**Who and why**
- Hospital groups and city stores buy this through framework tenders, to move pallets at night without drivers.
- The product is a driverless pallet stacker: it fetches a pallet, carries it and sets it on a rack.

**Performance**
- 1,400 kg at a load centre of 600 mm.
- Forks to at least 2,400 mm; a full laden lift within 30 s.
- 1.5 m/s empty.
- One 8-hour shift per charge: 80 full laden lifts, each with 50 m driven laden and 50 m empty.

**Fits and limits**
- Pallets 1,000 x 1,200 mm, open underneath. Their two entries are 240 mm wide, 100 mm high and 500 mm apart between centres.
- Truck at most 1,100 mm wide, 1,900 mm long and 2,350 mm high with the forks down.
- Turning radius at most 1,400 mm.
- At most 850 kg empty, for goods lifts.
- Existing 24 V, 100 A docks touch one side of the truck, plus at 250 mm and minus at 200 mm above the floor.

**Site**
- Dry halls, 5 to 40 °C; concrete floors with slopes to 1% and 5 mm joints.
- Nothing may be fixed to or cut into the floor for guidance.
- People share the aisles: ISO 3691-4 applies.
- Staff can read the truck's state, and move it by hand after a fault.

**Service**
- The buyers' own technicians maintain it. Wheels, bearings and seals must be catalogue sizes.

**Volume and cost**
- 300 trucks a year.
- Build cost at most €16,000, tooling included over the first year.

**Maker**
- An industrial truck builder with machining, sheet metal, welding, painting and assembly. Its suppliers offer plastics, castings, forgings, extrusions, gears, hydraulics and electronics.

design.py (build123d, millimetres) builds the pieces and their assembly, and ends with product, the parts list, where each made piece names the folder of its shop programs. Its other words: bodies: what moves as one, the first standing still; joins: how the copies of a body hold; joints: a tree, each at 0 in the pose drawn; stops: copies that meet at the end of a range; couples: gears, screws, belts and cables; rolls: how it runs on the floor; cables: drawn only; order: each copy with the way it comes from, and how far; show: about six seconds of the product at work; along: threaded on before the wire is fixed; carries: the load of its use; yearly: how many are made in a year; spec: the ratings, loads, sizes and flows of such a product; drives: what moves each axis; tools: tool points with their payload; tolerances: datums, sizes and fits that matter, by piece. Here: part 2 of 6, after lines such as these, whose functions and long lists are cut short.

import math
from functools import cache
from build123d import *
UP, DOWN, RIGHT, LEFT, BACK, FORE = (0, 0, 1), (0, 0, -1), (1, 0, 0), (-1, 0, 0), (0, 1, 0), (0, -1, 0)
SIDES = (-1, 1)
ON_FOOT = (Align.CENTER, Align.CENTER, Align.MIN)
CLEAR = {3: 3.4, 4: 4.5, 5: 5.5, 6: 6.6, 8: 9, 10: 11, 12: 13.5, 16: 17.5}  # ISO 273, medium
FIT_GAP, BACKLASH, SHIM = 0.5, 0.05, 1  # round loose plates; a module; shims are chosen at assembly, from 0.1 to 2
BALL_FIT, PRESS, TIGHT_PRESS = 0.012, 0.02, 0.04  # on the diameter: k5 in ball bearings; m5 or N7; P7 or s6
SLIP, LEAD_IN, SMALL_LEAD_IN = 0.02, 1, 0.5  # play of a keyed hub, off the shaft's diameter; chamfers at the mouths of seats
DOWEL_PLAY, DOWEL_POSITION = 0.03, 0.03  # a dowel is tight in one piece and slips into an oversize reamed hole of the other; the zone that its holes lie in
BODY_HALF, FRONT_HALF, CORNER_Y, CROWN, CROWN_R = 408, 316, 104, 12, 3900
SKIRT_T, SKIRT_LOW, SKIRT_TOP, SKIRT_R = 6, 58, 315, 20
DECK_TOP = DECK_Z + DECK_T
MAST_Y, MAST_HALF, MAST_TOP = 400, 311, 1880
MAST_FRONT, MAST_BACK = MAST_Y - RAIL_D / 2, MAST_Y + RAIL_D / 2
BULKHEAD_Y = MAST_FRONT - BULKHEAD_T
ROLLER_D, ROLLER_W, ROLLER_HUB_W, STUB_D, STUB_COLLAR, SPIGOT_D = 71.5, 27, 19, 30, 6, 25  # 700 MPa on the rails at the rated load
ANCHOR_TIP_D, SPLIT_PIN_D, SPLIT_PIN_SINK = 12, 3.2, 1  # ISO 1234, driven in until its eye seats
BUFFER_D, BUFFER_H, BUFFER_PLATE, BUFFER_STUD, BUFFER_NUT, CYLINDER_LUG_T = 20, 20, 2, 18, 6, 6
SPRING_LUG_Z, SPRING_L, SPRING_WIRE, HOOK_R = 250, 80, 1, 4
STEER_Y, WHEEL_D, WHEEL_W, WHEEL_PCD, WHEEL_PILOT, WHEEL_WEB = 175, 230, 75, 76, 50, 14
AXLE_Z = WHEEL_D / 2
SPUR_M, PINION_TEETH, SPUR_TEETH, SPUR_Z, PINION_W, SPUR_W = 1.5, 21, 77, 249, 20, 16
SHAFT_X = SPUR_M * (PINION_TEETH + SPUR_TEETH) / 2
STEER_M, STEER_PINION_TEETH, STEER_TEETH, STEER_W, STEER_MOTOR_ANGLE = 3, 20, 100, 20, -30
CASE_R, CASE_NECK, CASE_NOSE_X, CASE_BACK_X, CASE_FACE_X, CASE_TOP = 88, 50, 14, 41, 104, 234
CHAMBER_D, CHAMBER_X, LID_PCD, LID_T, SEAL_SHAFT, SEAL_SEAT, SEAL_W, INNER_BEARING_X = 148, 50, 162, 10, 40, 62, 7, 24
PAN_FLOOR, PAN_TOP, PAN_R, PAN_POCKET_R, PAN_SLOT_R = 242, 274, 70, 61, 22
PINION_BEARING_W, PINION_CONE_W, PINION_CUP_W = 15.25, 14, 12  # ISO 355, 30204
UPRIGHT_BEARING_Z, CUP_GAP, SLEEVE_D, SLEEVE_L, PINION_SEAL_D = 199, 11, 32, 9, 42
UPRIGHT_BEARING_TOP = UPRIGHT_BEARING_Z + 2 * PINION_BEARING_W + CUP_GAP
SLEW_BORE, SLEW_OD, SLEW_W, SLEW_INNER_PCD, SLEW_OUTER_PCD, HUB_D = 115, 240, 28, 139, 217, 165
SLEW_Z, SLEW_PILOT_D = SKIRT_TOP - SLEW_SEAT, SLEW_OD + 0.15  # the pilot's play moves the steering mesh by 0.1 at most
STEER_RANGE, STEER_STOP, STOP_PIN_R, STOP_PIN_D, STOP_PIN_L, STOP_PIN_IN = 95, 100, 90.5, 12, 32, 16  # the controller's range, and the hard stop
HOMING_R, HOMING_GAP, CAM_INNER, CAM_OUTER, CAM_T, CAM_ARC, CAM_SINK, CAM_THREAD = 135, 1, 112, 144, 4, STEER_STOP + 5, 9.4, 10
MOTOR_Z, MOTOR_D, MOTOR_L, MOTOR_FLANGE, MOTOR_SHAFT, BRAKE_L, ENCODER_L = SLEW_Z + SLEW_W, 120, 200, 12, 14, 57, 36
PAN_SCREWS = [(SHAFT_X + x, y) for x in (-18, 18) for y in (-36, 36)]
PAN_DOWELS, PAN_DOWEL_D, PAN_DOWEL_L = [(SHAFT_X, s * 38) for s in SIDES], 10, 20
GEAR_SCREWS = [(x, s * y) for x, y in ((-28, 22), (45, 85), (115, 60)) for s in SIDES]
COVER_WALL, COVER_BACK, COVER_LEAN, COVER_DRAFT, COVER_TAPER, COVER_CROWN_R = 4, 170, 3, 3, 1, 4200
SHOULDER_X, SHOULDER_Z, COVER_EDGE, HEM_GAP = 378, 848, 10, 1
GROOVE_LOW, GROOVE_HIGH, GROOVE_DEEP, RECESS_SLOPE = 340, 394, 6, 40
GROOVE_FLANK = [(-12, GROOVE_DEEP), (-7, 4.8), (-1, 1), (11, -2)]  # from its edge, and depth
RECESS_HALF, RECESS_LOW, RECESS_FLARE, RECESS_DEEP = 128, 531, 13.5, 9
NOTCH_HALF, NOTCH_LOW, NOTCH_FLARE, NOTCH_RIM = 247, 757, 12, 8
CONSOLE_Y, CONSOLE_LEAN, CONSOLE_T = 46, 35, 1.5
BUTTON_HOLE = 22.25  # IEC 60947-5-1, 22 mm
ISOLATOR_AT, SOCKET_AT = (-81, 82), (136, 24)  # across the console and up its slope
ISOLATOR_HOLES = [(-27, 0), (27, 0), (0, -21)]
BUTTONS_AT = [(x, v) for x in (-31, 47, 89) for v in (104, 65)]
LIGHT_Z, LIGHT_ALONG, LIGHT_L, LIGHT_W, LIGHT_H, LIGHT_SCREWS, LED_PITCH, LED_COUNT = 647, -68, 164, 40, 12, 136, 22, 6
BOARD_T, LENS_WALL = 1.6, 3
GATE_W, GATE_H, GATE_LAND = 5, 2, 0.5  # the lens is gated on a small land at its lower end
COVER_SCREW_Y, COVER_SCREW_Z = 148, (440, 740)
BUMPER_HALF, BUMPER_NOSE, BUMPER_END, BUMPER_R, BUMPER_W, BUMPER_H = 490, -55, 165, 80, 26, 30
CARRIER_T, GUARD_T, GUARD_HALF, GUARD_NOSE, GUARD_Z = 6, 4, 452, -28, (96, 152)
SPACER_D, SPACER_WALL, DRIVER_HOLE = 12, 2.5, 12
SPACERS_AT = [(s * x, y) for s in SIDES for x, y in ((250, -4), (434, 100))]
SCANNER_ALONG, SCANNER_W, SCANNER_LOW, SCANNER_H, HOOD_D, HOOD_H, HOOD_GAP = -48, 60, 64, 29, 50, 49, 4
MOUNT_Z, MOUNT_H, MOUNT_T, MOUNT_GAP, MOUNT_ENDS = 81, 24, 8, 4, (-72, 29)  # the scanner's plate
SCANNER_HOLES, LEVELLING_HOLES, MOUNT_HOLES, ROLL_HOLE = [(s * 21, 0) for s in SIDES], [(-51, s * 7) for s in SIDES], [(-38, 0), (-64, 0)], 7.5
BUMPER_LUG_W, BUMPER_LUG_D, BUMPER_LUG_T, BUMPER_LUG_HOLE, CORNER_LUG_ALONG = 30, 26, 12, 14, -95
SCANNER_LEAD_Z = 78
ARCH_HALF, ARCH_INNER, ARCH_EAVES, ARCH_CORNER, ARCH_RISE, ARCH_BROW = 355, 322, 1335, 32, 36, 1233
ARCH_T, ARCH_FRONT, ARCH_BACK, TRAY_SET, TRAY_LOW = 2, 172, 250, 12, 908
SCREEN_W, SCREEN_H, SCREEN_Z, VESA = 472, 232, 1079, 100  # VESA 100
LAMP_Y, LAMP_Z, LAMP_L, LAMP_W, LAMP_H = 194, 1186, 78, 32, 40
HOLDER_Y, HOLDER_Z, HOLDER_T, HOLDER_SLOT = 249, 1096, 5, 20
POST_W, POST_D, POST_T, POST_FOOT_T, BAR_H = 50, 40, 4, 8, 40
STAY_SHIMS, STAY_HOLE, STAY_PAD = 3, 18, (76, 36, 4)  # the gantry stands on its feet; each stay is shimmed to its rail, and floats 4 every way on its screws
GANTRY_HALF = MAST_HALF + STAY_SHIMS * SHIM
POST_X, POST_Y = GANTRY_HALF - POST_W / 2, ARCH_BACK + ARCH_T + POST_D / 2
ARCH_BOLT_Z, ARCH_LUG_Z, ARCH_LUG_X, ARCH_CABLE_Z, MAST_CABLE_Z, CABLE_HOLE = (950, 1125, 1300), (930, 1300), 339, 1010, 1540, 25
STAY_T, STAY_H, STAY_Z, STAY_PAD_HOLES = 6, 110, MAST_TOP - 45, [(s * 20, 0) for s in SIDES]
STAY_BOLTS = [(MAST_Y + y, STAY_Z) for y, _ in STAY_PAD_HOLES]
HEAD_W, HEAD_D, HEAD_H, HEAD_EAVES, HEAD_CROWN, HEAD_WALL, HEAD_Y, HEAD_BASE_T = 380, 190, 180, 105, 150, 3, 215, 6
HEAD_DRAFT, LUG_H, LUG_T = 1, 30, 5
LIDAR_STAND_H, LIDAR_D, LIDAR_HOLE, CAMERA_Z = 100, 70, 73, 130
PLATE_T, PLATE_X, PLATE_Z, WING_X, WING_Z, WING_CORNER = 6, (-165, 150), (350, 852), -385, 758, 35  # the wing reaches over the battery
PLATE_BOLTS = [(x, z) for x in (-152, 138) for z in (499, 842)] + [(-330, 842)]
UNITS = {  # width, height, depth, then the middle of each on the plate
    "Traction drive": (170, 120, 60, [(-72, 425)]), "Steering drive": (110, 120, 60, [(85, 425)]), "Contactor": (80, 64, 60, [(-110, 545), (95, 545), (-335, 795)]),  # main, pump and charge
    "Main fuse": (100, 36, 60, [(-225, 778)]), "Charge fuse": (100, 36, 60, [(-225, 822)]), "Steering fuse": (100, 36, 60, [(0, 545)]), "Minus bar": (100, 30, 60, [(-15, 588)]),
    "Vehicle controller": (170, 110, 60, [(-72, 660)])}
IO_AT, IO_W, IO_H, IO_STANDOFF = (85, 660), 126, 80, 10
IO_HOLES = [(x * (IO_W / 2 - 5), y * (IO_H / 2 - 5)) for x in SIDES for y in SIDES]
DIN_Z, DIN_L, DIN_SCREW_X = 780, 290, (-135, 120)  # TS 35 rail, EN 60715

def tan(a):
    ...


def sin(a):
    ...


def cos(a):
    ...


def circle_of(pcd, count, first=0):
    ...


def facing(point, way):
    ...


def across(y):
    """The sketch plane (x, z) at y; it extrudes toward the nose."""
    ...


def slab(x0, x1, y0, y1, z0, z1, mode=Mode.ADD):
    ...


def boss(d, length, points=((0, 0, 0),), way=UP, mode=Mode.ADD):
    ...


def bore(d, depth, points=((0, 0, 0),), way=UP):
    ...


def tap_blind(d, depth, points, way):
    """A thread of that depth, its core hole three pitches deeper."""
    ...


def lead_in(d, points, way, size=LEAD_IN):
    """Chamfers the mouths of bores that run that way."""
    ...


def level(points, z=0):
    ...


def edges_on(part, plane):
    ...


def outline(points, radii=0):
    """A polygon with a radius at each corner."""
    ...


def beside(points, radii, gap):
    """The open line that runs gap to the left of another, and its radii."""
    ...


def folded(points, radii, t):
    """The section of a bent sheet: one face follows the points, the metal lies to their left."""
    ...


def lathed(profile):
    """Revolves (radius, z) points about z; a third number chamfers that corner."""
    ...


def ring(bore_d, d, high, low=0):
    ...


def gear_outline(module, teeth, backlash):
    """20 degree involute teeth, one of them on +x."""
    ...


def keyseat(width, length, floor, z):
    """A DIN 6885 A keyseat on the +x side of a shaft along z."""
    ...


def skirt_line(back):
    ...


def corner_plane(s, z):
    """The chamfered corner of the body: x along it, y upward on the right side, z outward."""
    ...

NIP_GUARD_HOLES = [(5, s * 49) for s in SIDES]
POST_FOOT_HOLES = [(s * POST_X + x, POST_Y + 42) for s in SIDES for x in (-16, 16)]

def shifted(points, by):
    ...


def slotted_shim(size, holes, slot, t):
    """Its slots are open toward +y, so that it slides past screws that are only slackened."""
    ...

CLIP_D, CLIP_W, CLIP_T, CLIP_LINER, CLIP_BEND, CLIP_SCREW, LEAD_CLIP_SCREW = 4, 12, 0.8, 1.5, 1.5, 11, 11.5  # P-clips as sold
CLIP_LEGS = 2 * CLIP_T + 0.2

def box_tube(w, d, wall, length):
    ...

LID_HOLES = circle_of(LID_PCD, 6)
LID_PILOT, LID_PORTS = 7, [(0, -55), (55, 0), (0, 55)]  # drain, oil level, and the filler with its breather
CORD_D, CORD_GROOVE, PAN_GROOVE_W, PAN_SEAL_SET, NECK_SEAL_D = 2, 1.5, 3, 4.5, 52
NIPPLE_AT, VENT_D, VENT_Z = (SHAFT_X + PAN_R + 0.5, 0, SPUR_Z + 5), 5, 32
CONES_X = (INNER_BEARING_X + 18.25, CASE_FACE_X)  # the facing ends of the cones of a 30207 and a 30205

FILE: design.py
AXLE_KEY_X, AXLE_KEY = 73, (10, 50, 12.5)  # width, length and floor of the keyseat
CHAMBER_DEPTH, CUP_SEAT, SEAL_WAY, PINION_SEAT, PINION_WAY, PINION_WAY_DEPTH, PAN_WAY, LID_THREAD, PAN_THREAD, GEAR_THREAD = 26, 72 - TIGHT_PRESS, 56, 47, 38, 59, 43, 14, 20, 18
CUP_FACES = (UPRIGHT_BEARING_Z + PINION_BEARING_W - PINION_CUP_W, UPRIGHT_BEARING_TOP - PINION_BEARING_W + PINION_CUP_W)
SEAL_DEPTH, PINION_SEAT_DEPTH, PAN_PILOT_DEPTH = LEAD_IN + SEAL_W, CASE_TOP - CUP_FACES[0] + SHIM, CUP_FACES[1] - CASE_TOP + SHIM
PINION_SEAL_DEPTH = CASE_TOP - UPRIGHT_BEARING_Z + SEAL_DEPTH
PAN_DOWEL_DEPTH = CASE_TOP - PAN_FLOOR + PAN_DOWEL_L + 1
GEAR_BORE, INNER_SPACER_D, SPUR_HUB_D, SPUR_HUB, STEER_PINION_W = 20, 28, 36, SPUR_Z - UPRIGHT_BEARING_TOP, STEER_W + 4
STEER_BORE, STEER_RECESS, DOWELS, DOWEL_D, DOWEL_DEPTH = 44, 100, [(45, s * 70) for s in SIDES], 6, 9
CAM_HOLES = [((CAM_INNER + 8) * cos(180 + a), (CAM_INNER + 8) * sin(180 + a)) for a in (10, CAM_ARC / 2, CAM_ARC - 10)]


def case_blank(stock=0):
    """The gear case as cast, drawn along x; stock is left on the faces that are machined."""
    neck = CASE_TOP - AXLE_Z + stock
    with BuildPart() as case:
        with BuildSketch(Plane.YZ.offset(CASE_BACK_X)) as shape:
            Circle(CASE_R + 1)
            Rectangle(2 * CASE_NECK + 2, neck + 1.2 * bool(stock) + 2 * (not stock), align=(Align.CENTER, Align.MIN))
            fillet(shape.vertices().filter_by_position(Axis.Y, 1, CASE_R), 12)
        extrude(amount=CASE_FACE_X + stock - CASE_BACK_X, taper=1)
        with Locations(facing((CASE_BACK_X, 0, 0), LEFT)):
            Cone(50, 49, CASE_BACK_X - CASE_NOSE_X + stock, align=ON_FOOT)
        with Locations(facing((CHAMBER_X, 0, 0), RIGHT)):
            Cone(CHAMBER_D / 2 - 2.2, CHAMBER_D / 2 - 1.2, CASE_FACE_X + 3 - CHAMBER_X, align=ON_FOOT, mode=Mode.SUBTRACT)
        fillet([e for e in case.edges() if e.is_closed and any(abs(e.center().X - x) < 0.01 for x in (CASE_BACK_X, CHAMBER_X))], 3)
    return case.part


def make_gear_case():
    top = CASE_TOP - AXLE_Z
    with BuildPart() as case:
        add(case_blank())
        split(bisect_by=Plane.XY.offset(top), keep=Keep.BOTTOM)
        bore(CHAMBER_D, CHAMBER_DEPTH, [(CASE_FACE_X, 0, 0)], LEFT)  # pilot of the lid, carried on past the crown wheel's rim
        bore(CUP_SEAT, CHAMBER_X - INNER_BEARING_X, [(CHAMBER_X, 0, 0)], LEFT)  # 30207 cup
        bore(SEAL_SEAT, SEAL_DEPTH, [(CASE_NOSE_X, 0, 0)], RIGHT)
        bore(SEAL_WAY, INNER_BEARING_X - CASE_NOSE_X, [(CASE_NOSE_X, 0, 0)], RIGHT)  # it leaves the seal a shoulder
        bore(PINION_SEAT, PINION_SEAT_DEPTH, [(SHAFT_X, 0, top)], DOWN)  # two 30204 cups on a shim
        bore(PINION_SEAL_D, PINION_SEAL_DEPTH, [(SHAFT_X, 0, top)], DOWN)
        bore(NECK_SEAL_D, CORD_GROOVE, [(SHAFT_X, 0, top)], DOWN)  # O-ring 48 x 2 round the upper cup
        for d, mouth, way in ((CHAMBER_D, (CASE_FACE_X, 0, 0), LEFT), (CUP_SEAT, (CHAMBER_X, 0, 0), LEFT), (SEAL_SEAT, (CASE_NOSE_X, 0, 0), RIGHT)):
            lead_in(d, [mouth], way)
        for d, deep in ((PINION_SEAT, CORD_GROOVE), (PINION_SEAL_D, PINION_SEAT_DEPTH)):
            lead_in(d, [(SHAFT_X, 0, top - deep)], DOWN, SMALL_LEAD_IN)
        bore(PAN_DOWEL_D, PAN_DOWEL_DEPTH, level(PAN_DOWELS, top), DOWN)
        bore(PINION_WAY, PINION_WAY_DEPTH, [(SHAFT_X, 0, top)], DOWN)
        tap_blind(6, LID_THREAD, [(CASE_FACE_X, y, z) for y, z in LID_HOLES], LEFT)
        tap_blind(10, PAN_THREAD, level(PAN_SCREWS, top), DOWN)
    return case.part


def make_case_lid():
    pilot, seat, floor, groove = CHAMBER_D / 2 - 0.07, (52 - TIGHT_PRESS) / 2, 16.25 - SHIM, (1.7 - LID_PILOT, 4.35 - LID_PILOT)  # the seat is for a 30205 cup, whose back a puller can grip
    with BuildPart() as lid:
        add(lathed([(0, 22), (23, 22), (23, floor), (seat, floor), (seat, -LID_PILOT, 0.5), (pilot, -LID_PILOT, 0.5), (pilot, groove[0]), (pilot - 1.55, groove[0]), (pilot - 1.55, groove[1]), (pilot, groove[1]), (pilot, 0),
                    (CASE_R, 0), (CASE_R, LID_T, 1), (36, LID_T), (36, 29, 2), (0, 29)]))
        bore(CLEAR[6], LID_T, level(LID_HOLES))
        bore(10, LID_T + LID_PILOT, level(LID_PORTS, -LID_PILOT))  # M10 x 1
    return lid.part


def make_preload_shim():
    with BuildPart() as shim:
        with BuildSketch():
            Circle(CASE_R)
            Circle(CHAMBER_D / 2 + FIT_GAP, mode=Mode.SUBTRACT)
            with Locations(*LID_HOLES):
                Circle(CLEAR[6] / 2, mode=Mode.SUBTRACT)
        extrude(amount=SHIM)
    return shim.part


def make_axle():
    end = CASE_FACE_X + 15  # the groove is for DIN 471 25 x 1.2
    seat, hub, tail = (35 + PRESS) / 2, (35 - PRESS) / 2, (25 + PRESS) / 2
    with BuildPart() as axle:
        add(lathed([(0, -10), (WHEEL_PILOT / 2 - 0.02, -10, 1), (WHEEL_PILOT / 2 - 0.02, 0), (50, 0, 0.5), (50, 12, 0.5), (SEAL_SHAFT / 2, 12), (SEAL_SHAFT / 2, CONES_X[0] - 17, 0.5), (seat, CONES_X[0] - 17),
                    (seat, CONES_X[0]), (hub, CONES_X[0]), (hub, CONES_X[1] - 0.3, 0.4), (tail, CONES_X[1] - 0.3), (tail, end), (11.95, end), (11.95, end + 1.3), (tail, end + 1.3), (tail, end + 4.5, 1), (0, end + 4.5)]))
        bore(10, 12, level(circle_of(WHEEL_PCD, 5)))
        keyseat(*AXLE_KEY, AXLE_KEY_X)
    return axle.part


def pan_blank(stock=0):
    """The gear pan as cast; stock is left on both joint faces."""
    rim = [GEAR_SCREWS[k] for k in (0, 2, 4, 5, 3, 1)]
    with BuildPart() as pan:
        with BuildSketch(Plane.XY.offset(CASE_TOP - stock)):
            Polygon(*rim, align=None)
            offset(amount=13 + stock * tan(1))
            with Locations((SHAFT_X, 0)):
                Circle(PAN_R + 0.5 + stock * tan(1))
        extrude(amount=PAN_TOP - CASE_TOP + 2 * stock, taper=1)
    return pan.part


def pan_pocket(stock=0):
    with BuildSketch() as pocket:
        with Locations((15, 0)):
            SlotCenterToCenter(30, 2 * (PAN_SLOT_R - stock))
        with Locations((SHAFT_X, 0)):
            Circle(PAN_POCKET_R - stock)
    return pocket.sketch


def pan_seal_line(grow=0):
    """An egg round the pocket, as long as an O-ring 144 x 2."""
    small, large = PAN_SLOT_R + PAN_SEAL_SET + grow, PAN_POCKET_R + PAN_SEAL_SET + grow
    a = math.degrees(math.acos((small - large) / SHAFT_X))
    near, far = [[(x + r * cos(a), s * r * sin(a)) for s in SIDES] for x, r in ((0, small), (SHAFT_X, large))]
    with BuildSketch() as egg:
        with BuildLine():
            ThreePointArc(near[1], (-small, 0), near[0])
            Line(near[0], far[0])
            ThreePointArc(far[0], (SHAFT_X + large, 0), far[1])
            Line(far[1], near[1])
        make_face()
    return egg.sketch


def make_gear_pan():
    with BuildPart() as pan:
        add(pan_blank())
        with BuildSketch(Plane.XY.offset(PAN_FLOOR)):
            add(pan_pocket())
        extrude(amount=PAN_TOP - PAN_FLOOR, mode=Mode.SUBTRACT)
        with BuildSketch(Plane.XY.offset(PAN_TOP)):
            add(pan_seal_line(PAN_GROOVE_W / 2))
            add(pan_seal_line(-PAN_GROOVE_W / 2), mode=Mode.SUBTRACT)
        extrude(amount=-CORD_GROOVE, mode=Mode.SUBTRACT)
        bore(6, PAN_R - PAN_POCKET_R + 1, [NIPPLE_AT], LEFT)  # the nipple feeds the spur gear's teeth
        bore(PINION_SEAT, PAN_PILOT_DEPTH, [(SHAFT_X, 0, CASE_TOP)])  # the upper bearing is its pilot
        lead_in(PINION_SEAT, [(SHAFT_X, 0, CASE_TOP)], UP, SMALL_LEAD_IN)
        bore(PAN_DOWEL_D + DOWEL_PLAY, PAN_FLOOR - CASE_TOP, level(PAN_DOWELS, CASE_TOP))  # dowels clock the case and carry the steering torque
        bore(PAN_WAY, PAN_FLOOR - CASE_TOP, [(SHAFT_X, 0, CASE_TOP)])
        bore(CLEAR[10], PAN_FLOOR - CASE_TOP, level(PAN_SCREWS, CASE_TOP))
        tap_blind(8, GEAR_THREAD, level(GEAR_SCREWS, PAN_TOP), DOWN)
        bore(DOWEL_D, DOWEL_DEPTH, level(DOWELS, PAN_TOP), DOWN)
    return pan.part


def make_inner_spacer():  # between the cones, which stand back to back; it is faced at assembly to preload them by 0.02
    return ring(GEAR_BORE + 0.1, INNER_SPACER_D, UPRIGHT_BEARING_TOP - UPRIGHT_BEARING_Z - 2 * PINION_CONE_W)


def make_outer_spacer():
    return ring(PINION_WAY, PINION_SEAT - 0.1, CUP_GAP)


def make_pinion_shim():  # it bears on a cup's face and clears the cage
    return ring(PAN_WAY, PINION_SEAT - 0.1, SHIM)


def make_seal_sleeve():  # the hardened track of the pinion's seal, large enough for the teeth to pass the lip
    return lathed([(GEAR_BORE / 2, 0, SMALL_LEAD_IN), (SLEEVE_D / 2, 0, LEAD_IN), (SLEEVE_D / 2, SLEEVE_L), (GEAR_BORE / 2, SLEEVE_L)])


def make_nip_guard():  # it boxes in the steering pinion and its mesh, 4 mm clear of the teeth
    half, low, near, far, t = 39, -37, -28, 33, 2
    with BuildPart() as box:
        with BuildSketch(Plane.YZ.offset(near)):
            add(folded([(-half - 17, -t), (-half, -t), (-half, low), (half, low), (half, -t), (half + 17, -t)], [0, t, 2 * t, 2 * t, t, 0], t))
        extrude(amount=far - near)
        with BuildSketch(Plane.XZ):
            add(folded([(far, low), (half, low), (half, -2 * t)], [0, 2 * t, 0], t))
        extrude(amount=half - 6, both=True)
        bore(CLEAR[5], t, level(NIP_GUARD_HOLES), DOWN)
    return box.part


def keyway_reach(shaft, key):
    """From the axis to the floor of a DIN 6885 keyway."""
    return shaft / 2 + key / 2 - 0.2


def keyed_gear(module, teeth, width, shaft, key, hub=0):
    with BuildPart() as gear:
        extrude(gear_outline(module, teeth, BACKLASH * module), amount=width)
        if hub:
            boss(SPUR_HUB_D, hub, way=DOWN)
        bore(shaft, width + hub, [(0, 0, -hub)])
        lead_in(shaft, [(0, 0, -hub)], UP, SMALL_LEAD_IN)
        lead_in(shaft, [(0, 0, width)], DOWN, SMALL_LEAD_IN)
        slab(0, keyway_reach(shaft, key), -key / 2, key / 2, -hub, width, Mode.SUBTRACT)
    return gear.part


def make_motor_pinion():
    return keyed_gear(SPUR_M, PINION_TEETH, PINION_W, MOTOR_SHAFT, 5)


def make_spur_gear():
    return keyed_gear(SPUR_M, SPUR_TEETH, SPUR_W, GEAR_BORE, 6, SPUR_HUB)


def make_steering_pinion():
    return keyed_gear(STEER_M, STEER_PINION_TEETH, STEER_PINION_W, GEAR_BORE, 6)


def make_steering_gear():  # it also closes the gear pan
    hub = SLEW_Z - PAN_TOP
    with BuildPart() as gear:
        extrude(gear_outline(STEER_M, STEER_TEETH, BACKLASH * STEER_M), amount=STEER_W)
        add(lathed([(STEER_RECESS / 2, STEER_W), (HUB_D / 2, STEER_W), (HUB_D / 2, hub, 1), (SLEW_BORE / 2 - 0.02, hub), (SLEW_BORE / 2 - 0.02, hub + 5, 1), (STEER_RECESS / 2, hub + 5)]))
        bore(STEER_BORE, STEER_W)
        bore(VENT_D, (HUB_D - STEER_RECESS) / 2 + 1, [(0, HUB_D / 2, VENT_Z)], FORE)  # the pan breathes here, far above its grease
        bore(CLEAR[8], STEER_W, level(GEAR_SCREWS))
        bore(DOWEL_D + DOWEL_PLAY, DOWEL_DEPTH, level(DOWELS))
        tap_blind(8, 18, level(circle_of(SLEW_INNER_PCD, 6), hub), DOWN)
        bore(STOP_PIN_D - PRESS, STOP_PIN_IN + 1, [(-STOP_PIN_R, 0, STEER_W)], DOWN)  # P7, by an undersize reamer
        tap_blind(4, CAM_THREAD, level(CAM_HOLES, STEER_W), DOWN)
    return gear.part


def make_homing_cam():  # the switch sees it all through one side of the range, and its one edge is straight ahead
    with BuildPart() as cam:
        with BuildSketch(Plane.XZ):
            Polygon((-CAM_OUTER, 0), (-CAM_INNER, 0), (-CAM_INNER, CAM_T), (-CAM_OUTER, CAM_T), align=None)
        revolve(axis=Axis.Z, revolution_arc=CAM_ARC)
        with Locations(*level(CAM_HOLES, CAM_T)):
            CounterSinkHole(CLEAR[4] / 2, CAM_SINK / 2, counter_sink_angle=90)
    return cam.part


# ---------------------------------------------------------------- cover, console and lights

COVER_FRONT = Plane((0, 0, SKIRT_TOP), RIGHT, (0, -cos(COVER_LEAN), sin(COVER_LEAN)))
COVER_ROOF = Plane((0, COVER_BACK, DECK_TOP), RIGHT, (0, -sin(COVER_DRAFT), cos(COVER_DRAFT)))
CONSOLE = Plane((0, CONSOLE_Y, NOTCH_LOW), RIGHT, (0, -cos(CONSOLE_LEAN), sin(CONSOLE_LEAN)))


def cover_side(s):
    """x runs back along the side, z outward."""
    return Plane((s * BODY_HALF, COVER_BACK, SKIRT_TOP), (s * tan(COVER_DRAFT), 1, 0), (s, -tan(COVER_DRAFT), tan(COVER_TAPER)))


def cover_shoulder(s):
    return Plane((s * SHOULDER_X, COVER_BACK, SHOULDER_Z), (s, 0, -1), (s, -1.5 * tan(COVER_DRAFT), 1))


def cover_screw_places():
    return [Location(cover_side(s)) * Pos(COVER_SCREW_Y - COVER_BACK, s * (z - SKIRT_TOP)) for s in SIDES for z in COVER_SCREW_Z]


def side_stop_place(s):
    return Location(cover_shoulder(s)) * Pos(-2, -s * 42)


def light_place(s):
    """x runs up the strip."""
    return Location(corner_plane(s, LIGHT_Z)) * Pos(LIGHT_ALONG, 0) * Rot(0, 0, s * 88)


def console_place(spot):
    return Location(CONSOLE) * Pos(*spot, CONSOLE_T)


def trapezoid(half, low, high, flare, r):
    top = half + (high - low) * tan(flare)
    return outline([(-half, low), (half, low), (top, high), (-top, high)], r)


@cache
def cover_body(w, past=0):
    """The cover as a solid, w inside its skin; it runs past the hem and the back edge by past."""
    run, k = 1 / tan(RECESS_SLOPE), w * tan(RECESS_SLOPE / 2)
    with BuildPart() as body:
        with BuildSketch(Plane(COVER_FRONT.origin, RIGHT, COVER_FRONT.y_dir).offset(-100)):  # crowned, leaning front
            with Locations((0, COVER_CROWN_R)):
                Circle(COVER_CROWN_R - w)
            with Locations((0, 150)):
                Rectangle(1000, 400, mode=Mode.INTERSECT)
        extrude(amount=750)
        for plane in [corner_plane(s, SKIRT_TOP) for s in SIDES] + [cover_side(s) for s in SIDES]:
            split(bisect_by=plane.offset(-w), keep=Keep.BOTTOM)
        fillet([e for e in body.edges() if abs((e % 0.5).Z) > 0.9 and e.center().Y < 130], 25 - w)
        shoulders = [cover_shoulder(s).offset(-w) for s in SIDES]
        for plane in [COVER_ROOF.offset(-w)] + shoulders:
            split(bisect_by=plane, keep=Keep.BOTTOM)
        fillet([e for e in edges_on(body.part, COVER_ROOF.offset(-w)) if any(e in edges_on(body.part, p) for p in shoulders)], 25 - w)
        fillet([e for e in body.edges() if e.bounding_box().min.Z > 780 and e.center().Y < 300 and not (abs((e % 0.5).Y) > 0.99 and abs(e.center().X) < 380 and e.length > 150)], COVER_EDGE - w)
        slab(-500, 500, -100, COVER_BACK + past, SKIRT_TOP + HEM_GAP - past, 1000, Mode.INTERSECT)
        middle, half = (GROOVE_LOW + GROOVE_HIGH) / 2, (GROOVE_HIGH - GROOVE_LOW) / 2  # groove above the hem
        flank = beside([(half + u, -deep) for u, deep in [(-20, GROOVE_DEEP)] + GROOVE_FLANK], [0] * 5, -w)[0][1:]
        with BuildSketch(Plane(COVER_FRONT.origin, COVER_FRONT.z_dir, COVER_FRONT.z_dir.cross(COVER_FRONT.y_dir)), mode=Mode.PRIVATE) as groove:
            Polygon(*[(out, middle - SKIRT_TOP + s * u) for s in SIDES for u, out in flank[::s]], align=None)
        crown = Axis(COVER_FRONT.origin - COVER_FRONT.z_dir * COVER_CROWN_R, COVER_FRONT.y_dir)
        revolve(groove.sketch.face().rotate(crown, -5), crown, 10, mode=Mode.SUBTRACT)
        for s in SIDES:
            for u, out in flank:
                with BuildSketch(corner_plane(s, middle).offset(out)):
                    with Locations((u - half - 24, 0)):
                        Rectangle(180, 2 * u, align=(Align.MAX, Align.CENTER))
            loft(ruled=True, mode=Mode.SUBTRACT)
        with BuildPart(mode=Mode.PRIVATE) as recess:  # sunken panel
            for deep, grow in ((RECESS_DEEP, k), (-4, (RECESS_DEEP + 4) * run + k)):
                with BuildSketch(COVER_FRONT.offset(-deep - w)):
                    add(trapezoid(RECESS_HALF - 6 + grow * 0.8, RECESS_LOW - SKIRT_TOP + 6 - grow, 470 + grow, RECESS_FLARE, 14 + grow))
            loft(ruled=True)
            fillet(edges_on(recess.part, COVER_FRONT.offset(-RECESS_DEEP - w)), 3 + w)
        add(recess.part, mode=Mode.SUBTRACT)
        fillet(body.edges(Select.NEW), 8 - w)
        with BuildPart(mode=Mode.PRIVATE) as notch:  # console notch
            for y in (0, COVER_BACK):
                grow = w + (CONSOLE_Y - y) * tan(COVER_DRAFT)
                with BuildSketch(across(y)):
                    add(trapezoid(NOTCH_HALF + grow * 0.8, NOTCH_LOW - grow, 920, NOTCH_FLARE, 20 + grow))
            loft(ruled=True)
            split(bisect_by=CONSOLE.offset(-w), keep=Keep.TOP)
            fillet([e for e in edges_on(notch.part, CONSOLE.offset(-w)) if e.center().Z < 900], 4 + w)
        add(notch.part, mode=Mode.SUBTRACT)
        fillet(body.edges(Select.NEW), NOTCH_RIM - w)
    return body.part

def cover_holes():
    """Diameter and place of each hole, z outward."""
    return ([(8, p) for p in cover_screw_places()] + [(BUTTON_HOLE, side_stop_place(s)) for s in SIDES]
            + [(BUTTON_HOLE, Location(CONSOLE) * Pos(*spot)) for spot in [ISOLATOR_AT, SOCKET_AT] + BUTTONS_AT] + [(CLEAR[4], Location(CONSOLE) * Pos(*spot)) for spot in shifted(ISOLATOR_HOLES, ISOLATOR_AT)]
            + [(d, light_place(s) * Pos(x, 0)) for s in SIDES for d, x in ((CLEAR[3], -LIGHT_SCREWS / 2), (CLEAR[3], LIGHT_SCREWS / 2), (12, 0))])


def make_cover():
    with BuildPart() as cover:
        add(cover_body(0))
        add(cover_body(COVER_WALL, 20), mode=Mode.SUBTRACT)
        for d, place in cover_holes():
            with Locations(place):
                Cylinder(d / 2, 3 * COVER_WALL, mode=Mode.SUBTRACT)
    return cover.part


def make_cover_post():
    with BuildPart() as post:
        with BuildSketch():
            with Locations((0, 0.25)):
                Rectangle(36, COVER_SCREW_Z[1] - SKIRT_TOP + 20, align=(Align.CENTER, Align.MIN))
            with Locations(*[(0, z - SKIRT_TOP) for z in COVER_SCREW_Z]):
                Circle(3, mode=Mode.SUBTRACT)
        extrude(amount=4, both=True)
    return post.part


def make_console():
    slope = (DECK_TOP - (COVER_BACK - CONSOLE_Y) * tan(COVER_DRAFT) - NOTCH_LOW) / (cos(CONSOLE_LEAN) - sin(CONSOLE_LEAN) * tan(COVER_DRAFT))
    line = [CONSOLE.from_local_coords((0, v)) for v in (5, slope)] + [COVER_ROOF.origin]
    half, neck = NOTCH_HALF - 5, slope - 14
    wide = half + (neck - 5) * cos(CONSOLE_LEAN) * tan(NOTCH_FLARE - 2)
    with BuildPart() as console:
        with BuildSketch(Plane.YZ):
            add(folded([(p.Y, p.Z) for p in line], [0, NOTCH_RIM - 3, 0], CONSOLE_T))
        extrude(amount=wide, both=True)
        with BuildSketch(CONSOLE):
            Rectangle(2 * wide + 2, neck, align=(Align.CENTER, Align.MIN))
            add(outline([(-half, 5), (half, 5), (wide, neck), (-wide, neck)], [18, 18, 0, 0]), mode=Mode.SUBTRACT)
            with Locations(ISOLATOR_AT, SOCKET_AT, *BUTTONS_AT):
                Circle(BUTTON_HOLE / 2)
            with Locations(*shifted(ISOLATOR_HOLES, ISOLATOR_AT)):
                Circle(CLEAR[4] / 2)
        extrude(amount=2 * CONSOLE_T, both=True, mode=Mode.SUBTRACT)
    return console.part


def make_light_lens():
    with BuildPart() as lens:
        with BuildSketch():
            SlotOverall(LIGHT_L, LIGHT_W)
        extrude(amount=LIGHT_H, taper=3)
        fillet(lens.edges().group_by(Axis.Z)[-1], 4)
        slab(-LIGHT_L / 2 - GATE_LAND, LENS_WALL / 2 - LIGHT_L / 2, -GATE_W / 2, GATE_W / 2, 0, GATE_H)
        with Locations((0, 0, LIGHT_H - 11)), GridLocations(LED_PITCH, 0, LED_COUNT, 1):  # a lenslet over each LED
            Sphere(13, arc_size1=50, align=None)
        with BuildSketch():
            SlotOverall(LIGHT_L - 2 * LENS_WALL, LIGHT_W - 2 * LENS_WALL)
        extrude(amount=LIGHT_H - LENS_WALL, taper=3, mode=Mode.SUBTRACT)
        fillet(edges_on(lens.part, Plane.XY.offset(LIGHT_H - LENS_WALL)), LENS_WALL / 2)
        ends = [(s * LIGHT_SCREWS / 2, 0, BOARD_T) for s in SIDES]
        with Locations(*ends):
            Cone(2.9, 3.2, LIGHT_H - LENS_WALL - 1, align=ON_FOOT)
        bore(2.3, LIGHT_H - LENS_WALL - 1, ends)
    return lens.part


def make_light_board():
    with BuildPart() as board:
        with BuildSketch():
            SlotOverall(LIGHT_L - 10, LIGHT_W - 14)
            with GridLocations(LIGHT_SCREWS, 0, 2, 1):
                Circle(1.6, mode=Mode.SUBTRACT)
        extrude(amount=BOARD_T)
    return board.part


# ---------------------------------------------------------------- bumper

def bumper_line(half, nose, r):
    """A crowned front between two returns."""
    return [(-half, BUMPER_END), (-half, nose + 35), (0, nose - 14), (half, nose + 35), (half, BUMPER_END)], [0, r, 2800, r, 0]


def bumper_plate(line, lap=-FIT_GAP):
    """It reaches lap under the skirt."""
    points, radii = beside(*skirt_line(MAST_BACK), lap)
    with BuildSketch() as shape:
        add(outline(*line))
        add(outline(points, [r and max(r, SKIRT_R) for r in radii]), mode=Mode.SUBTRACT)
    return shape.sketch


def bumper_lug_places():
    """On the skirt's inner face, at its lower edge; y runs inward."""
    crown_centre = Pos(0, math.hypot(CROWN_R, CROWN_R * 2 * CROWN / FRONT_HALF) - CROWN)
    outside = [place for s in SIDES for place in (crown_centre * Rot(0, 0, s * 2.2) * Pos(0, -CROWN_R), Pos(s * BODY_HALF, BUMPER_END - 25) * Rot(0, 0, s * 90),
                                                  Pos(s * BODY_HALF, CORNER_Y) * Rot(0, 0, s * 45) * Pos(s * CORNER_LUG_ALONG, 0))]
    return [place * Pos(0, SKIRT_T, SKIRT_LOW) for place in outside]


def scanner_place(s):
    """x runs outward, square to the corner."""
    return Pos(corner_plane(s, SCANNER_LOW).from_local_coords((SCANNER_ALONG, 0, MOUNT_GAP + MOUNT_T + SCANNER_W / 2))) * Rot(0, 0, -90 + s * 45)


def make_scanner_plate():
    """It holds the scanner to the skirt, clear of the bumper. Two screws draw it onto two set screws, which set the pitch; the wider hole sets the roll. All four are reached over the bumper's edge."""
    with BuildPart() as plate:
        with BuildSketch():
            with Locations((sum(MOUNT_ENDS) / 2, 0)):
                RectangleRounded(MOUNT_ENDS[1] - MOUNT_ENDS[0], MOUNT_H, 3)
            with Locations((0, SCANNER_LEAD_Z - MOUNT_Z - MOUNT_H / 2)):  # the lead's notch
                SlotCenterToCenter(MOUNT_H, 10, rotation=90, mode=Mode.SUBTRACT)
            for d, points in ((CLEAR[4], SCANNER_HOLES), (4, LEVELLING_HOLES), (CLEAR[5], MOUNT_HOLES[:1]), (ROLL_HOLE, MOUNT_HOLES[1:])):
                with Locations(*points):
                    Circle(d / 2, mode=Mode.SUBTRACT)
        extrude(amount=MOUNT_T / 2, both=True)
    return plate.part


def make_bumper_carrier():
    with BuildPart() as carrier:
        with BuildSketch():
            add(bumper_plate(beside(*bumper_line(BUMPER_HALF, BUMPER_NOSE, BUMPER_R), BUMPER_W - 10), SKIRT_T + BUMPER_LUG_D))
            with Locations(*SPACERS_AT):
                Circle(3, mode=Mode.SUBTRACT)
        extrude(amount=-CARRIER_T)
        bore(CLEAR[10], CARRIER_T, [(place * Pos(0, BUMPER_LUG_HOLE, -SKIRT_LOW)).position for place in bumper_lug_places()], DOWN)  # wide, for the welded lugs
    return carrier.part


def make_bumper_lug():
    half = BUMPER_LUG_W / 2
    with BuildPart() as lug:
        with BuildSketch():
            add(outline([(-half, 0), (half, 0), (half, BUMPER_LUG_D), (-half, BUMPER_LUG_D)], [0, 0, 5, 5]))
            with Locations((0, BUMPER_LUG_HOLE)):
                Circle(4, mode=Mode.SUBTRACT)
        extrude(amount=BUMPER_LUG_T)
    return lug.part


def make_lower_guard():  # without its four screws it lifts over the scanners' hoods and comes off toward the nose
    with BuildPart() as plate:
        with BuildSketch():
            add(bumper_plate(bumper_line(GUARD_HALF, GUARD_NOSE, 50)))
            with Locations(*SPACERS_AT):
                Circle(CLEAR[6] / 2, mode=Mode.SUBTRACT)
            with Locations(*[tuple(scanner_place(s).position)[:2] for s in SIDES]):
                Circle(HOOD_D / 2 + HOOD_GAP, mode=Mode.SUBTRACT)
        extrude(amount=GUARD_T)
    return plate.part


def make_upper_guard():  # the skirt carries it, so that no post stands in the scanners' plane
    with BuildPart() as plate:
        extrude(bumper_plate(bumper_line(GUARD_HALF, GUARD_NOSE, 50), 0), amount=GUARD_T)
        bore(DRIVER_HOLE, GUARD_T, level(SPACERS_AT))  # the lower guard's screws and their driver pass here
    return plate.part


def make_lower_spacer():
    return ring(SPACER_D - 2 * SPACER_WALL, SPACER_D, GUARD_Z[0] - SKIRT_LOW)


# ---------------------------------------------------------------- screen arch, gantry and head

ARCH_LINE = ([(ARCH_HALF, DECK_TOP), (ARCH_HALF, ARCH_EAVES), (ARCH_HALF - ARCH_CORNER, ARCH_EAVES + ARCH_CORNER), (0, ARCH_EAVES + ARCH_CORNER + ARCH_RISE),
              (ARCH_CORNER - ARCH_HALF, ARCH_EAVES + ARCH_CORNER), (-ARCH_HALF, ARCH_EAVES), (-ARCH_HALF, DECK_TOP)], [0, 8, 8, 2800, 8, 8, 0])
LINER_LINE = ([(-ARCH_INNER, DECK_TOP), (-ARCH_INNER, ARCH_BROW), (ARCH_INNER, ARCH_BROW), (ARCH_INNER, DECK_TOP)], [0, 3, 3, 0])
VESA_HOLES = [(x * VESA / 2, SCREEN_Z + z * VESA / 2) for x in SIDES for z in SIDES]
ARCH_BOLTS = [(s * POST_X, z) for s in SIDES for z in ARCH_BOLT_Z]
ARCH_LUGS = [(s * ARCH_LUG_X, z) for s in SIDES for z in ARCH_LUG_Z]
STAND_HOLES = [(x * 72, y) for x in SIDES for y in (-30, 15)]
LIDAR_HOLES = [(x * 25, y * 25) for x in SIDES for y in SIDES]
HEAD_CABLE_X, ANTENNA_AT = -125, [(s * 130, -35) for s in SIDES]
CAMERA_Y, CAMERA_HOLES = -65, [(0, -70), (0, -58)]


def make_arch_face():
    with BuildPart() as face:
        with BuildSketch(across(ARCH_FRONT + ARCH_T)):
            add(outline(*ARCH_LINE))
            add(outline(*LINER_LINE), mode=Mode.SUBTRACT)
        extrude(amount=ARCH_T)
    return face.part


def arch_strip(line, hole):
    with BuildPart() as strip:
        with BuildSketch(across(ARCH_BACK)):
            add(folded(*line, ARCH_T))
        extrude(amount=ARCH_BACK - ARCH_FRONT - ARCH_T)
        bore(hole, 2 * ARCH_HALF, [(-ARCH_HALF, LAMP_Y, LAMP_Z)], RIGHT)
    return strip.part


def make_arch_rim():
    return arch_strip(ARCH_LINE, 12.5)


def make_arch_liner():
    return arch_strip(LINER_LINE, 12)


def make_screen_tray():
    y = ARCH_FRONT + TRAY_SET
    with BuildPart() as tray:
        with BuildSketch(Plane.YZ):
            add(folded([(y, ARCH_BROW - 1.5), (y, TRAY_LOW), (ARCH_BACK, TRAY_LOW)], [0, 2 * ARCH_T, 0], ARCH_T))
        extrude(amount=ARCH_INNER, both=True)
        with BuildSketch(across(y + ARCH_T)):
            with Locations((0, SCREEN_Z)):
                RectangleRounded(SCREEN_W, SCREEN_H, 2)
        extrude(amount=ARCH_T, mode=Mode.SUBTRACT)
    return tray.part


def make_tapped_lug():
    with BuildPart() as lug:
        Box(2 * (ARCH_HALF - ARCH_T - ARCH_LUG_X), LUG_H, LUG_T, align=ON_FOOT)
        bore(5, LUG_T)
    return lug.part


def make_arch_back():
    with BuildPart() as back:
        with BuildSketch(across(ARCH_BACK + ARCH_T)):
            add(outline(*ARCH_LINE))
            with Locations((0, TRAY_LOW)):
                Rectangle(2 * ARCH_INNER, 100, align=(Align.CENTER, Align.MAX), mode=Mode.SUBTRACT)
            for d, points in ((CLEAR[4], VESA_HOLES), (CLEAR[5], ARCH_BOLTS), (CLEAR[5], ARCH_LUGS), (CABLE_HOLE, [(s * POST_X, ARCH_CABLE_Z) for s in SIDES])):
                with Locations(*points):
                    Circle(d / 2, mode=Mode.SUBTRACT)
        extrude(amount=ARCH_T)
    return back.part


def make_control_holder():
    with BuildPart() as holder:
        with BuildSketch():
            add(outline([(0, -70), (8, -70), (50, -27), (50, 27), (0, 27)], [0, 4, 8, 8, 0]))
            with Locations((21, 0)):
                RectangleRounded(28, 36, 8, mode=Mode.SUBTRACT)
                Rectangle(50, HOLDER_SLOT, align=(Align.MIN, Align.CENTER), mode=Mode.SUBTRACT)  # the lead comes out here
        extrude(amount=-HOLDER_T)
    return holder.part


POST_LOW, POST_TOP = DECK_TOP + POST_FOOT_T, MAST_TOP - BAR_H


def make_gantry_post():
    mid = (POST_LOW + POST_TOP) / 2
    with BuildPart() as post:
        add(box_tube(POST_W, POST_D, POST_T, POST_TOP - POST_LOW))
        bore(4, POST_T, [(0, -POST_D / 2, z - mid) for z in ARCH_BOLT_Z], BACK)
        bore(CABLE_HOLE, POST_T, [(0, -POST_D / 2, ARCH_CABLE_Z - mid)], BACK)
        bore(CABLE_HOLE, POST_T, [(0, POST_D / 2, MAST_CABLE_Z - mid)], FORE)
    return post.part


def make_gantry_foot():
    with BuildPart() as foot:
        with BuildSketch():
            with Locations((0, -POST_D / 2)):
                RectangleRounded(POST_W + 12, 76, 4, align=(Align.CENTER, Align.MIN))
            Circle(POST_D / 2 - POST_T, mode=Mode.SUBTRACT)
            with Locations(*[(x - POST_X, y - POST_Y) for x, y in POST_FOOT_HOLES if x > 0]):
                Circle(4, mode=Mode.SUBTRACT)
        extrude(amount=POST_FOOT_T)
    return foot.part


def make_gantry_bar():
    with BuildPart() as bar:
        add(box_tube(BAR_H, POST_D, POST_T, 2 * GANTRY_HALF).rotate(Axis.Y, 90))
        bore(CABLE_HOLE, POST_T, [(-POST_X, 0, -BAR_H / 2)], UP)
        bore(CABLE_HOLE, POST_T, [(HEAD_CABLE_X, 0, BAR_H / 2)], DOWN)
    return bar.part


def make_gantry_stay():
    front = POST_Y - POST_D / 2
    with BuildPart() as stay:
        with BuildSketch(Plane.YZ):
            add(outline([(front, MAST_TOP), (front, MAST_TOP - STAY_H - 30), (front + POST_D, MAST_TOP - STAY_H - 30), (MAST_BACK - 5, MAST_TOP - 75), (MAST_BACK - 5, MAST_TOP)], 5))
            with Locations(*STAY_BOLTS):
                Circle(STAY_HOLE / 2, mode=Mode.SUBTRACT)
        extrude(amount=STAY_T / 2, both=True)
    return stay.part


def make_stay_shim():
    return slotted_shim(STAY_PAD, STAY_PAD_HOLES, CLEAR[10], SHIM)


def make_stay_plate():  # it bridges the stay's wide holes, and keeps the screws' tips out of the rollers' track when no shim is fitted
    with BuildPart() as plate:
        with BuildSketch():
            RectangleRounded(*STAY_PAD)
        extrude(amount=STAY_T)
        bore(CLEAR[10], STAY_T, level(STAY_PAD_HOLES))
    return plate.part


def head_plan(inset):
    w, d = HEAD_W / 2 - inset, HEAD_D / 2 - inset
    cut = 55 - inset * 0.6
    return outline([(cut - w, -d), (w - cut, -d), (w, cut - d), (w, d), (-w, d), (-w, cut - d)], [40 - inset] * 3 + [15 - inset] * 2 + [40 - inset])


def make_head_base():
    with BuildPart() as base:
        with BuildSketch():
            add(head_plan(0))
            for d, points in ((5, STAND_HOLES), (6, ANTENNA_AT), (CABLE_HOLE, [(HEAD_CABLE_X, POST_Y - HEAD_Y)])):
                with Locations(*points):
                    Circle(d / 2, mode=Mode.SUBTRACT)
        extrude(amount=HEAD_BASE_T)
    return base.part


@cache
def head_body(w):
    fall = (HEAD_H - HEAD_EAVES) / (HEAD_W - HEAD_CROWN) * 2
    eaves, top = HEAD_EAVES - w * math.hypot(1, fall), HEAD_H - w
    crown = HEAD_W / 2 - (top - eaves) / fall
    with BuildPart() as body:
        extrude(head_plan(w), amount=HEAD_H, taper=HEAD_DRAFT)
        with BuildSketch(Plane.XZ):
            add(outline([(-HEAD_W, 0), (HEAD_W, 0), (HEAD_W / 2 + 20, eaves - 20 * fall), (crown, top), (-crown, top), (-HEAD_W / 2 - 20, eaves - 20 * fall)], [0, 0, 0, 40 - w, 40 - w, 0]))
        extrude(amount=HEAD_D, both=True, mode=Mode.INTERSECT)
        fillet([e for e in body.edges() if e.bounding_box().min.Z > HEAD_EAVES / 2 and (abs((e % 0.5).Y) < 0.9999 or abs(e.center().X) > HEAD_W / 2 - 10)], 9 - w)
    return body.part


def head_screw_places():
    walls = [((s * HEAD_W / 2, 20, 0), Vector(s, 0, 0)) for s in SIDES] + [((s * 90, HEAD_D / 2, 0), Vector(BACK)) for s in SIDES]
    return [Location(Plane(foot, Vector(UP).cross(out), out + (0, 0, tan(HEAD_DRAFT)))) * Pos(0, LUG_H / 2 + (HEAD_WALL + LUG_T) * tan(HEAD_DRAFT)) for foot, out in walls]


def head_windows():
    """The camera's slot and the notch in the hem."""
    with BuildPart() as windows:
        with BuildSketch(across(HEAD_WALL + 6 - HEAD_D / 2)):
            with Locations((0, CAMERA_Z)):
                SlotOverall(76, 24, rotation=90)
        extrude(amount=40, taper=-3)
        with BuildSketch(across(10 - HEAD_D / 2)):
            add(outline([(-50, 0), (50, 0), (38, 10), (-38, 10)]))
        extrude(amount=12)
    return windows.solids().sort_by(Axis.Z)


def make_head_shell():
    with BuildPart() as shell:
        add(head_body(0))
        add(head_body(HEAD_WALL), mode=Mode.SUBTRACT)
        with Locations(*head_screw_places()):
            Cylinder(CLEAR[6] / 2, 3 * HEAD_WALL, mode=Mode.SUBTRACT)
        bore(LIDAR_HOLE, 20, [(0, 0, HEAD_H)], DOWN)
        add(head_windows(), mode=Mode.SUBTRACT)
    return shell.part


def make_lidar_stand():
    high = LIDAR_STAND_H - 3
    with BuildPart() as stand:
        with BuildSketch(across(40)):
            add(folded([(-85, 0), (-47, 0), (-47, high), (47, high), (47, 0), (85, 0)], [0, 6, 3, 3, 6, 0], 3))
        extrude(amount=120)
        bore(CLEAR[5], 3, level(STAND_HOLES))
        bore(CLEAR[4], 3, level(LIDAR_HOLES + CAMERA_HOLES, high))
    return stand.part


# ---------------------------------------------------------------- electronics

def unit_holes(name):
    w, h = UNITS[name][:2]
    return [(x * (w / 2 - 7), y * (h / 2 - 8) * (h > 70)) for x in SIDES for y in (SIDES if h > 70 else (0,))]


UNIT_SCREWS = [p for name in UNITS for at in UNITS[name][3] for p in shifted(unit_holes(name), at)]


def make_electronics_plate():
    (left, right), (low, top) = PLATE_X, PLATE_Z
    with BuildPart() as plate:
        with BuildSketch(across(BULKHEAD_Y)):
            add(outline([(left, low), (right, low), (right, top), (WING_X + WING_CORNER, top), (WING_X, top - WING_CORNER), (WING_X, WING_Z), (left, WING_Z)], 5))
            for d, points in ((CLEAR[6], PLATE_BOLTS), (4, UNIT_SCREWS + [(x, DIN_Z) for x in DIN_SCREW_X]), (3, shifted(IO_HOLES, IO_AT))):
                with Locations(*points):
                    Circle(d / 2, mode=Mode.SUBTRACT)
        extrude(amount=PLATE_T)
    return plate.part


def make_io_board():
    with BuildPart() as board:
        with BuildSketch():
            Rectangle(IO_W, IO_H)
            with Locations(*IO_HOLES):
                Circle(1.6, mode=Mode.SUBTRACT)
        extrude(amount=BOARD_T)
    return board.part


# ---------------------------------------------------------------- standard parts

CAP_HEAD = {3: (5.5, 2.5), 4: (7, 3), 5: (8.5, 4), 6: (10, 5), 8: (13, 6), 10: (16, 8)}  # ISO 4762: head, key
BUTTON_HEAD = {4: (7.6, 2.5), 5: (9.5, 3), 6: (10.5, 4), 8: (14, 5), 10: (17.5, 6)}  # ISO 7380: head, key
CIRCLIP = {14: (13.4, 1, 3.5, 2.1, 1.7, 3.4, 3.3), 20: (19, 1.2, 4, 2.6, 2, 4, 3.6), 25: (23.9, 1.2, 4.4, 3, 2, 4, 4.2)}  # DIN 471: groove, thickness, lug, back, hole, lug width, gap
TAPER = {  # ISO 355: bore, diameter, width, cone, cup, corner, roller, rollers, the cup's angle, the rollers' lean, apex and distance from it
    30204: (GEAR_BORE, PINION_SEAT, PINION_BEARING_W, PINION_CONE_W, PINION_CUP_W, 1, 6.3, 14, 13.134, 11.067, -77.809, 87.262),
    30205: (25, 52, 16.25, 15, 13, 1, 6.3, 16, 13.856, 11.921, -82.886, 93.196), 30207: (35, 72, 18.25, 17, 15, 1.5, 8.7, 17, 13.856, 11.931, -117.359, 129.395)}


def hexagon(flats, z, high, mode=Mode.ADD):
    with BuildSketch(Plane.XY.offset(z)) as shape:
        RegularPolygon(flats / 2, 6, major_radius=False)
    extrude(shape.sketch, amount=high, mode=mode)


def socket_screw(d, length, head, key):
    with BuildPart() as screw:
        add(lathed([(0, -length), (d / 2, -length, 0.08 * d)] + head + [(0, head[-1][1])]))
        hexagon(key, head[-1][1], -0.4 * d, Mode.SUBTRACT)
    return screw.part


@cache
def cap_screw(d, length):
    head, key = CAP_HEAD[d]
    return socket_screw(d, length, [(d / 2, 0), (head / 2, 0), (head / 2, d, 0.08 * d)], key)


@cache
def button_screw(d, length):
    head, key = BUTTON_HEAD[d]
    return socket_screw(d, length, [(d / 2, 0), (head / 2, 0), (head / 2, 0.1 * d), (0.4 * head, 0.35 * d), (0.62 * key, 0.55 * d)], key)


@cache
def sunk_screw(d, length):
    return socket_screw(d, length, [(d / 2, -0.62 * d), (1.12 * d, 0)], BUTTON_HEAD[d][1])


def make_battery_stop():  # ISO 7379, shoulder 8 x 10
    return socket_screw(6, 11, [(3, -2.6), (2.3, -2.6), (2.3, 0), (4, 0, 0.2), (4, 10), (6.5, 10), (6.5, 15.5, 0.5)], 4)


def make_lead_spring():
    r, neck = HOOK_R + SPRING_WIRE / 2, HOOK_R + SPRING_WIRE
    with BuildPart() as hook:
        with BuildLine(Plane.XZ) as way:
            Line((r, neck + SPRING_WIRE), (r, 0))
            CenterArc((0, 0), r, 0, -230)
        with BuildSketch(Plane((r, 0, neck + SPRING_WIRE))):
            Circle(SPRING_WIRE / 2 - 0.02)
        sweep(path=way.line)
    with BuildPart() as spring:
        add(ring(2 * HOOK_R, 2 * neck, SPRING_L - neck, neck))
        with Locations(Location(), Pos(0, 0, SPRING_L) * Rot(180, 0, 90)):
            add(hook.part)
    return spring.part


def make_split_pin():  # ISO 1234 3.2 x 20, its legs bent round the anchor bolt's plain end; the foot of its eye lies on z = 0
    wire, gap, bend, eye = 1.4, 0.03, 1.6, 3.6
    wrap, bolt = ANCHOR_TIP_D / 2 + wire + gap, SPLIT_PIN_SINK - ANCHOR_TIP_D / 2
    leave = math.degrees(math.asin((gap + bend) / (wrap - bend)))
    with BuildPart() as pin:
        for s, tail in ((1, 90), (-1, 65)):
            with BuildSketch() as section:
                Circle(wire)
                with Locations((s * (gap - wire), 0)):
                    Rectangle(2 * wire, 3 * wire, mode=Mode.SUBTRACT)
            with BuildLine(Plane.XZ) as leg:
                out, (knee, tip) = (s * gap, bolt - (wrap - bend) * cos(leave)), [(s * wrap * sin(a), bolt - wrap * cos(a)) for a in (leave, tail)]
                Line((s * gap, 0), out)
                TangentArc(out, knee, tangent=(0, -1))
                TangentArc(knee, tip, tangent=(s * cos(leave), sin(leave)))
            sweep(section.sketch, path=leg.line)
        foot = (eye ** 2 + gap ** 2 - wire ** 2) / (2 * (wire - gap))
        x, z = (foot + gap) * wire / (foot + wire), foot * eye / (foot + wire)
        with BuildLine(Plane.XZ) as loop:
            rise = TangentArc((-gap, 0), (-x, z), tangent=(0, 1))
            crown = TangentArc((-x, z), (x, z), tangent=rise % 1)
            TangentArc((x, z), (gap, 0), tangent=crown % 1)
        sweep(section.sketch, path=loop.line)
    return pin.part


@cache
def dowel(d, length):
    return lathed([(0, 0), (d / 2, 0, d / 12), (d / 2, length, d / 12), (0, length)])


def make_spur_nut():  # the sizes of DIN 981 KM 4
    with BuildPart() as lock:
        add(lathed([(GEAR_BORE / 2, 0), (16, 0, 1), (16, SPUR_NUT_H, 1), (GEAR_BORE / 2, SPUR_NUT_H)]))
        with PolarLocations(16, 4):
            Box(4, 4, SPUR_NUT_H, align=ON_FOOT, mode=Mode.SUBTRACT)
    return lock.part


def make_buffer_foot():
    return lathed([(0, -BUFFER_STUD), (3, -BUFFER_STUD, 0.7), (3, 0), (BUFFER_D / 2 - 0.3, 0), (BUFFER_D / 2 - 0.3, BUFFER_PLATE), (0, BUFFER_PLATE)])


def make_buffer_rubber():
    top, floor = BUFFER_H - BUFFER_PLATE, BUFFER_H - BUFFER_NUT - 1.02
    return lathed([(0, BUFFER_PLATE), (BUFFER_D / 2, BUFFER_PLATE), (BUFFER_D / 2, top), (4.7, top), (4.7, floor), (0, floor)])


def make_buffer_head():
    under, floor = BUFFER_H - BUFFER_PLATE, BUFFER_H - BUFFER_NUT
    return lathed([(0, floor - 1), (4.68, floor - 1), (4.68, under), (BUFFER_D / 2 - 0.3, under), (BUFFER_D / 2 - 0.3, BUFFER_H), (3, BUFFER_H), (3, floor), (0, floor)])


def clip_band(axis, screw):
    """The band of a P-clip: the cable runs along y, and the screw is at +x."""
    end, loop, bend, upper = screw + CLIP_W / 2, axis - CLIP_T / 2, CLIP_BEND + CLIP_T / 2, CLIP_LEGS - CLIP_T / 2
    fall = math.degrees(math.asin((axis - upper - bend) / (loop + bend)))
    knee = (loop + bend) * cos(fall)
    with BuildPart() as band:
        with BuildLine(Plane.XZ) as way:
            Line((end, CLIP_T / 2), (0, CLIP_T / 2))
            CenterArc((0, axis), loop, -90, -270 - fall)
            CenterArc((knee, upper + bend), bend, 180 - fall, 90 + fall)
            Line((knee, upper), (end, upper))
        with BuildSketch(Plane((end, 0, CLIP_T / 2), BACK, LEFT)):
            Rectangle(CLIP_W, CLIP_T)
        sweep(path=way.line)
        bore(5.3, CLIP_LEGS, [(screw, 0, 0)])
        fillet(band.edges().filter_by(Axis.Z).group_by(Axis.X)[-1], 0.4 * CLIP_W)
    return band.part


def clip_liner(axis, run, arc):
    with BuildPart() as liner:
        with BuildSketch(Plane.YZ) as lips:
            with Locations((0, (CLIP_T + CLIP_LINER - 0.8) / 2)):
                Rectangle(CLIP_W + 2.4, CLIP_T + CLIP_LINER + 0.8)
            with Locations((0, CLIP_T / 2)):
                Rectangle(CLIP_W + 0.1, CLIP_T + 0.1, mode=Mode.SUBTRACT)
            with Locations((0, -0.5)):
                Rectangle(CLIP_W - 4, 1.2, mode=Mode.SUBTRACT)
        extrude(amount=run)
        revolve(lips.sketch, axis=Axis((0, 0, axis), BACK), revolution_arc=arc)
        split(bisect_by=Plane.XY)
    return liner.part


def set_screw(d, length):
    return socket_screw(d, length, [(d / 2, 0)], d / 2)


@cache
def tapping_screw(d, length):
    return lathed([(0, -length), (d / 2, -length, 0.3 * d), (d / 2, 0), (0.96 * d, 0), (0.96 * d, 0.75 * d, 0.3 * d), (0, 0.75 * d)])


@cache
def nut(d, flats, high):
    with BuildPart() as part:
        hexagon(flats, 0, high)
        bore(d, high)
    return part.part


@cache
def circlip(d):
    groove, thick, lug, back, hole, wide, gap = CIRCLIP[d]
    inner, side = groove / 2, (gap + wide) / 2
    with BuildPart() as clip:
        with BuildSketch() as flat:
            with Locations((0, 0.2 * back)):
                Circle(inner + 0.8 * back)
            with Locations((-side, -0.6 * inner), (side, -0.6 * inner)):
                Rectangle(wide, inner + lug, align=(Align.CENTER, Align.MAX))
            Circle(inner + lug, mode=Mode.INTERSECT)
            Circle(inner, mode=Mode.SUBTRACT)
            Rectangle(gap, inner + 2 * lug, align=(Align.CENTER, Align.MAX), mode=Mode.SUBTRACT)
            fillet(flat.vertices(), 0.15 * back)
            with Locations(*[(s * side, -math.sqrt((inner + lug - hole) ** 2 - side ** 2)) for s in SIDES]):
                Circle(hole / 2, mode=Mode.SUBTRACT)
        extrude(amount=thick)
    return clip.part


@cache
def parallel_key(width, high, length):
    """DIN 6885 A, along x, its underside on z = 0."""
    with BuildPart() as key:
        with BuildSketch():
            SlotOverall(length, width)
        extrude(amount=high)
        chamfer(key.edges().filter_by(Plane.XY), 0.5 if width > 8 else 0.3)
    return key.part


@cache
def bearing(bore_d, d, width):
    """Inner and outer ring."""
    split_d = bore_d + 0.32 * (d - bore_d)
    return ring(bore_d, split_d, width), ring(split_d + 0.08, d, width)


def make_guide_roller():
    """The outer ring; it is wider than the inner one, and reaches round the thrust pad."""
    inside = STUB_D + 0.32 * (ROLLER_D - STUB_D) + 0.08
    return lathed([(inside / 2, 0), (ROLLER_D / 2, 0, 0.5), (ROLLER_D / 2, ROLLER_W, 0.5), (inside / 2, ROLLER_W)])


def taper_cup(name):
    """Its back lies on z = 0."""
    _, d, _, _, cup_w, corner, _, _, angle, _, apex, _ = TAPER[name]
    with BuildPart() as cup:
        Cylinder(d / 2, cup_w, align=ON_FOOT)
        fillet(cup.edges().filter_by(GeomType.CIRCLE).sort_by(Axis.Z)[0], corner)
        Cone(0.04 - apex * tan(angle), 0.04 + (cup_w - apex) * tan(angle), cup_w, align=ON_FOOT, mode=Mode.SUBTRACT)
    return cup.part
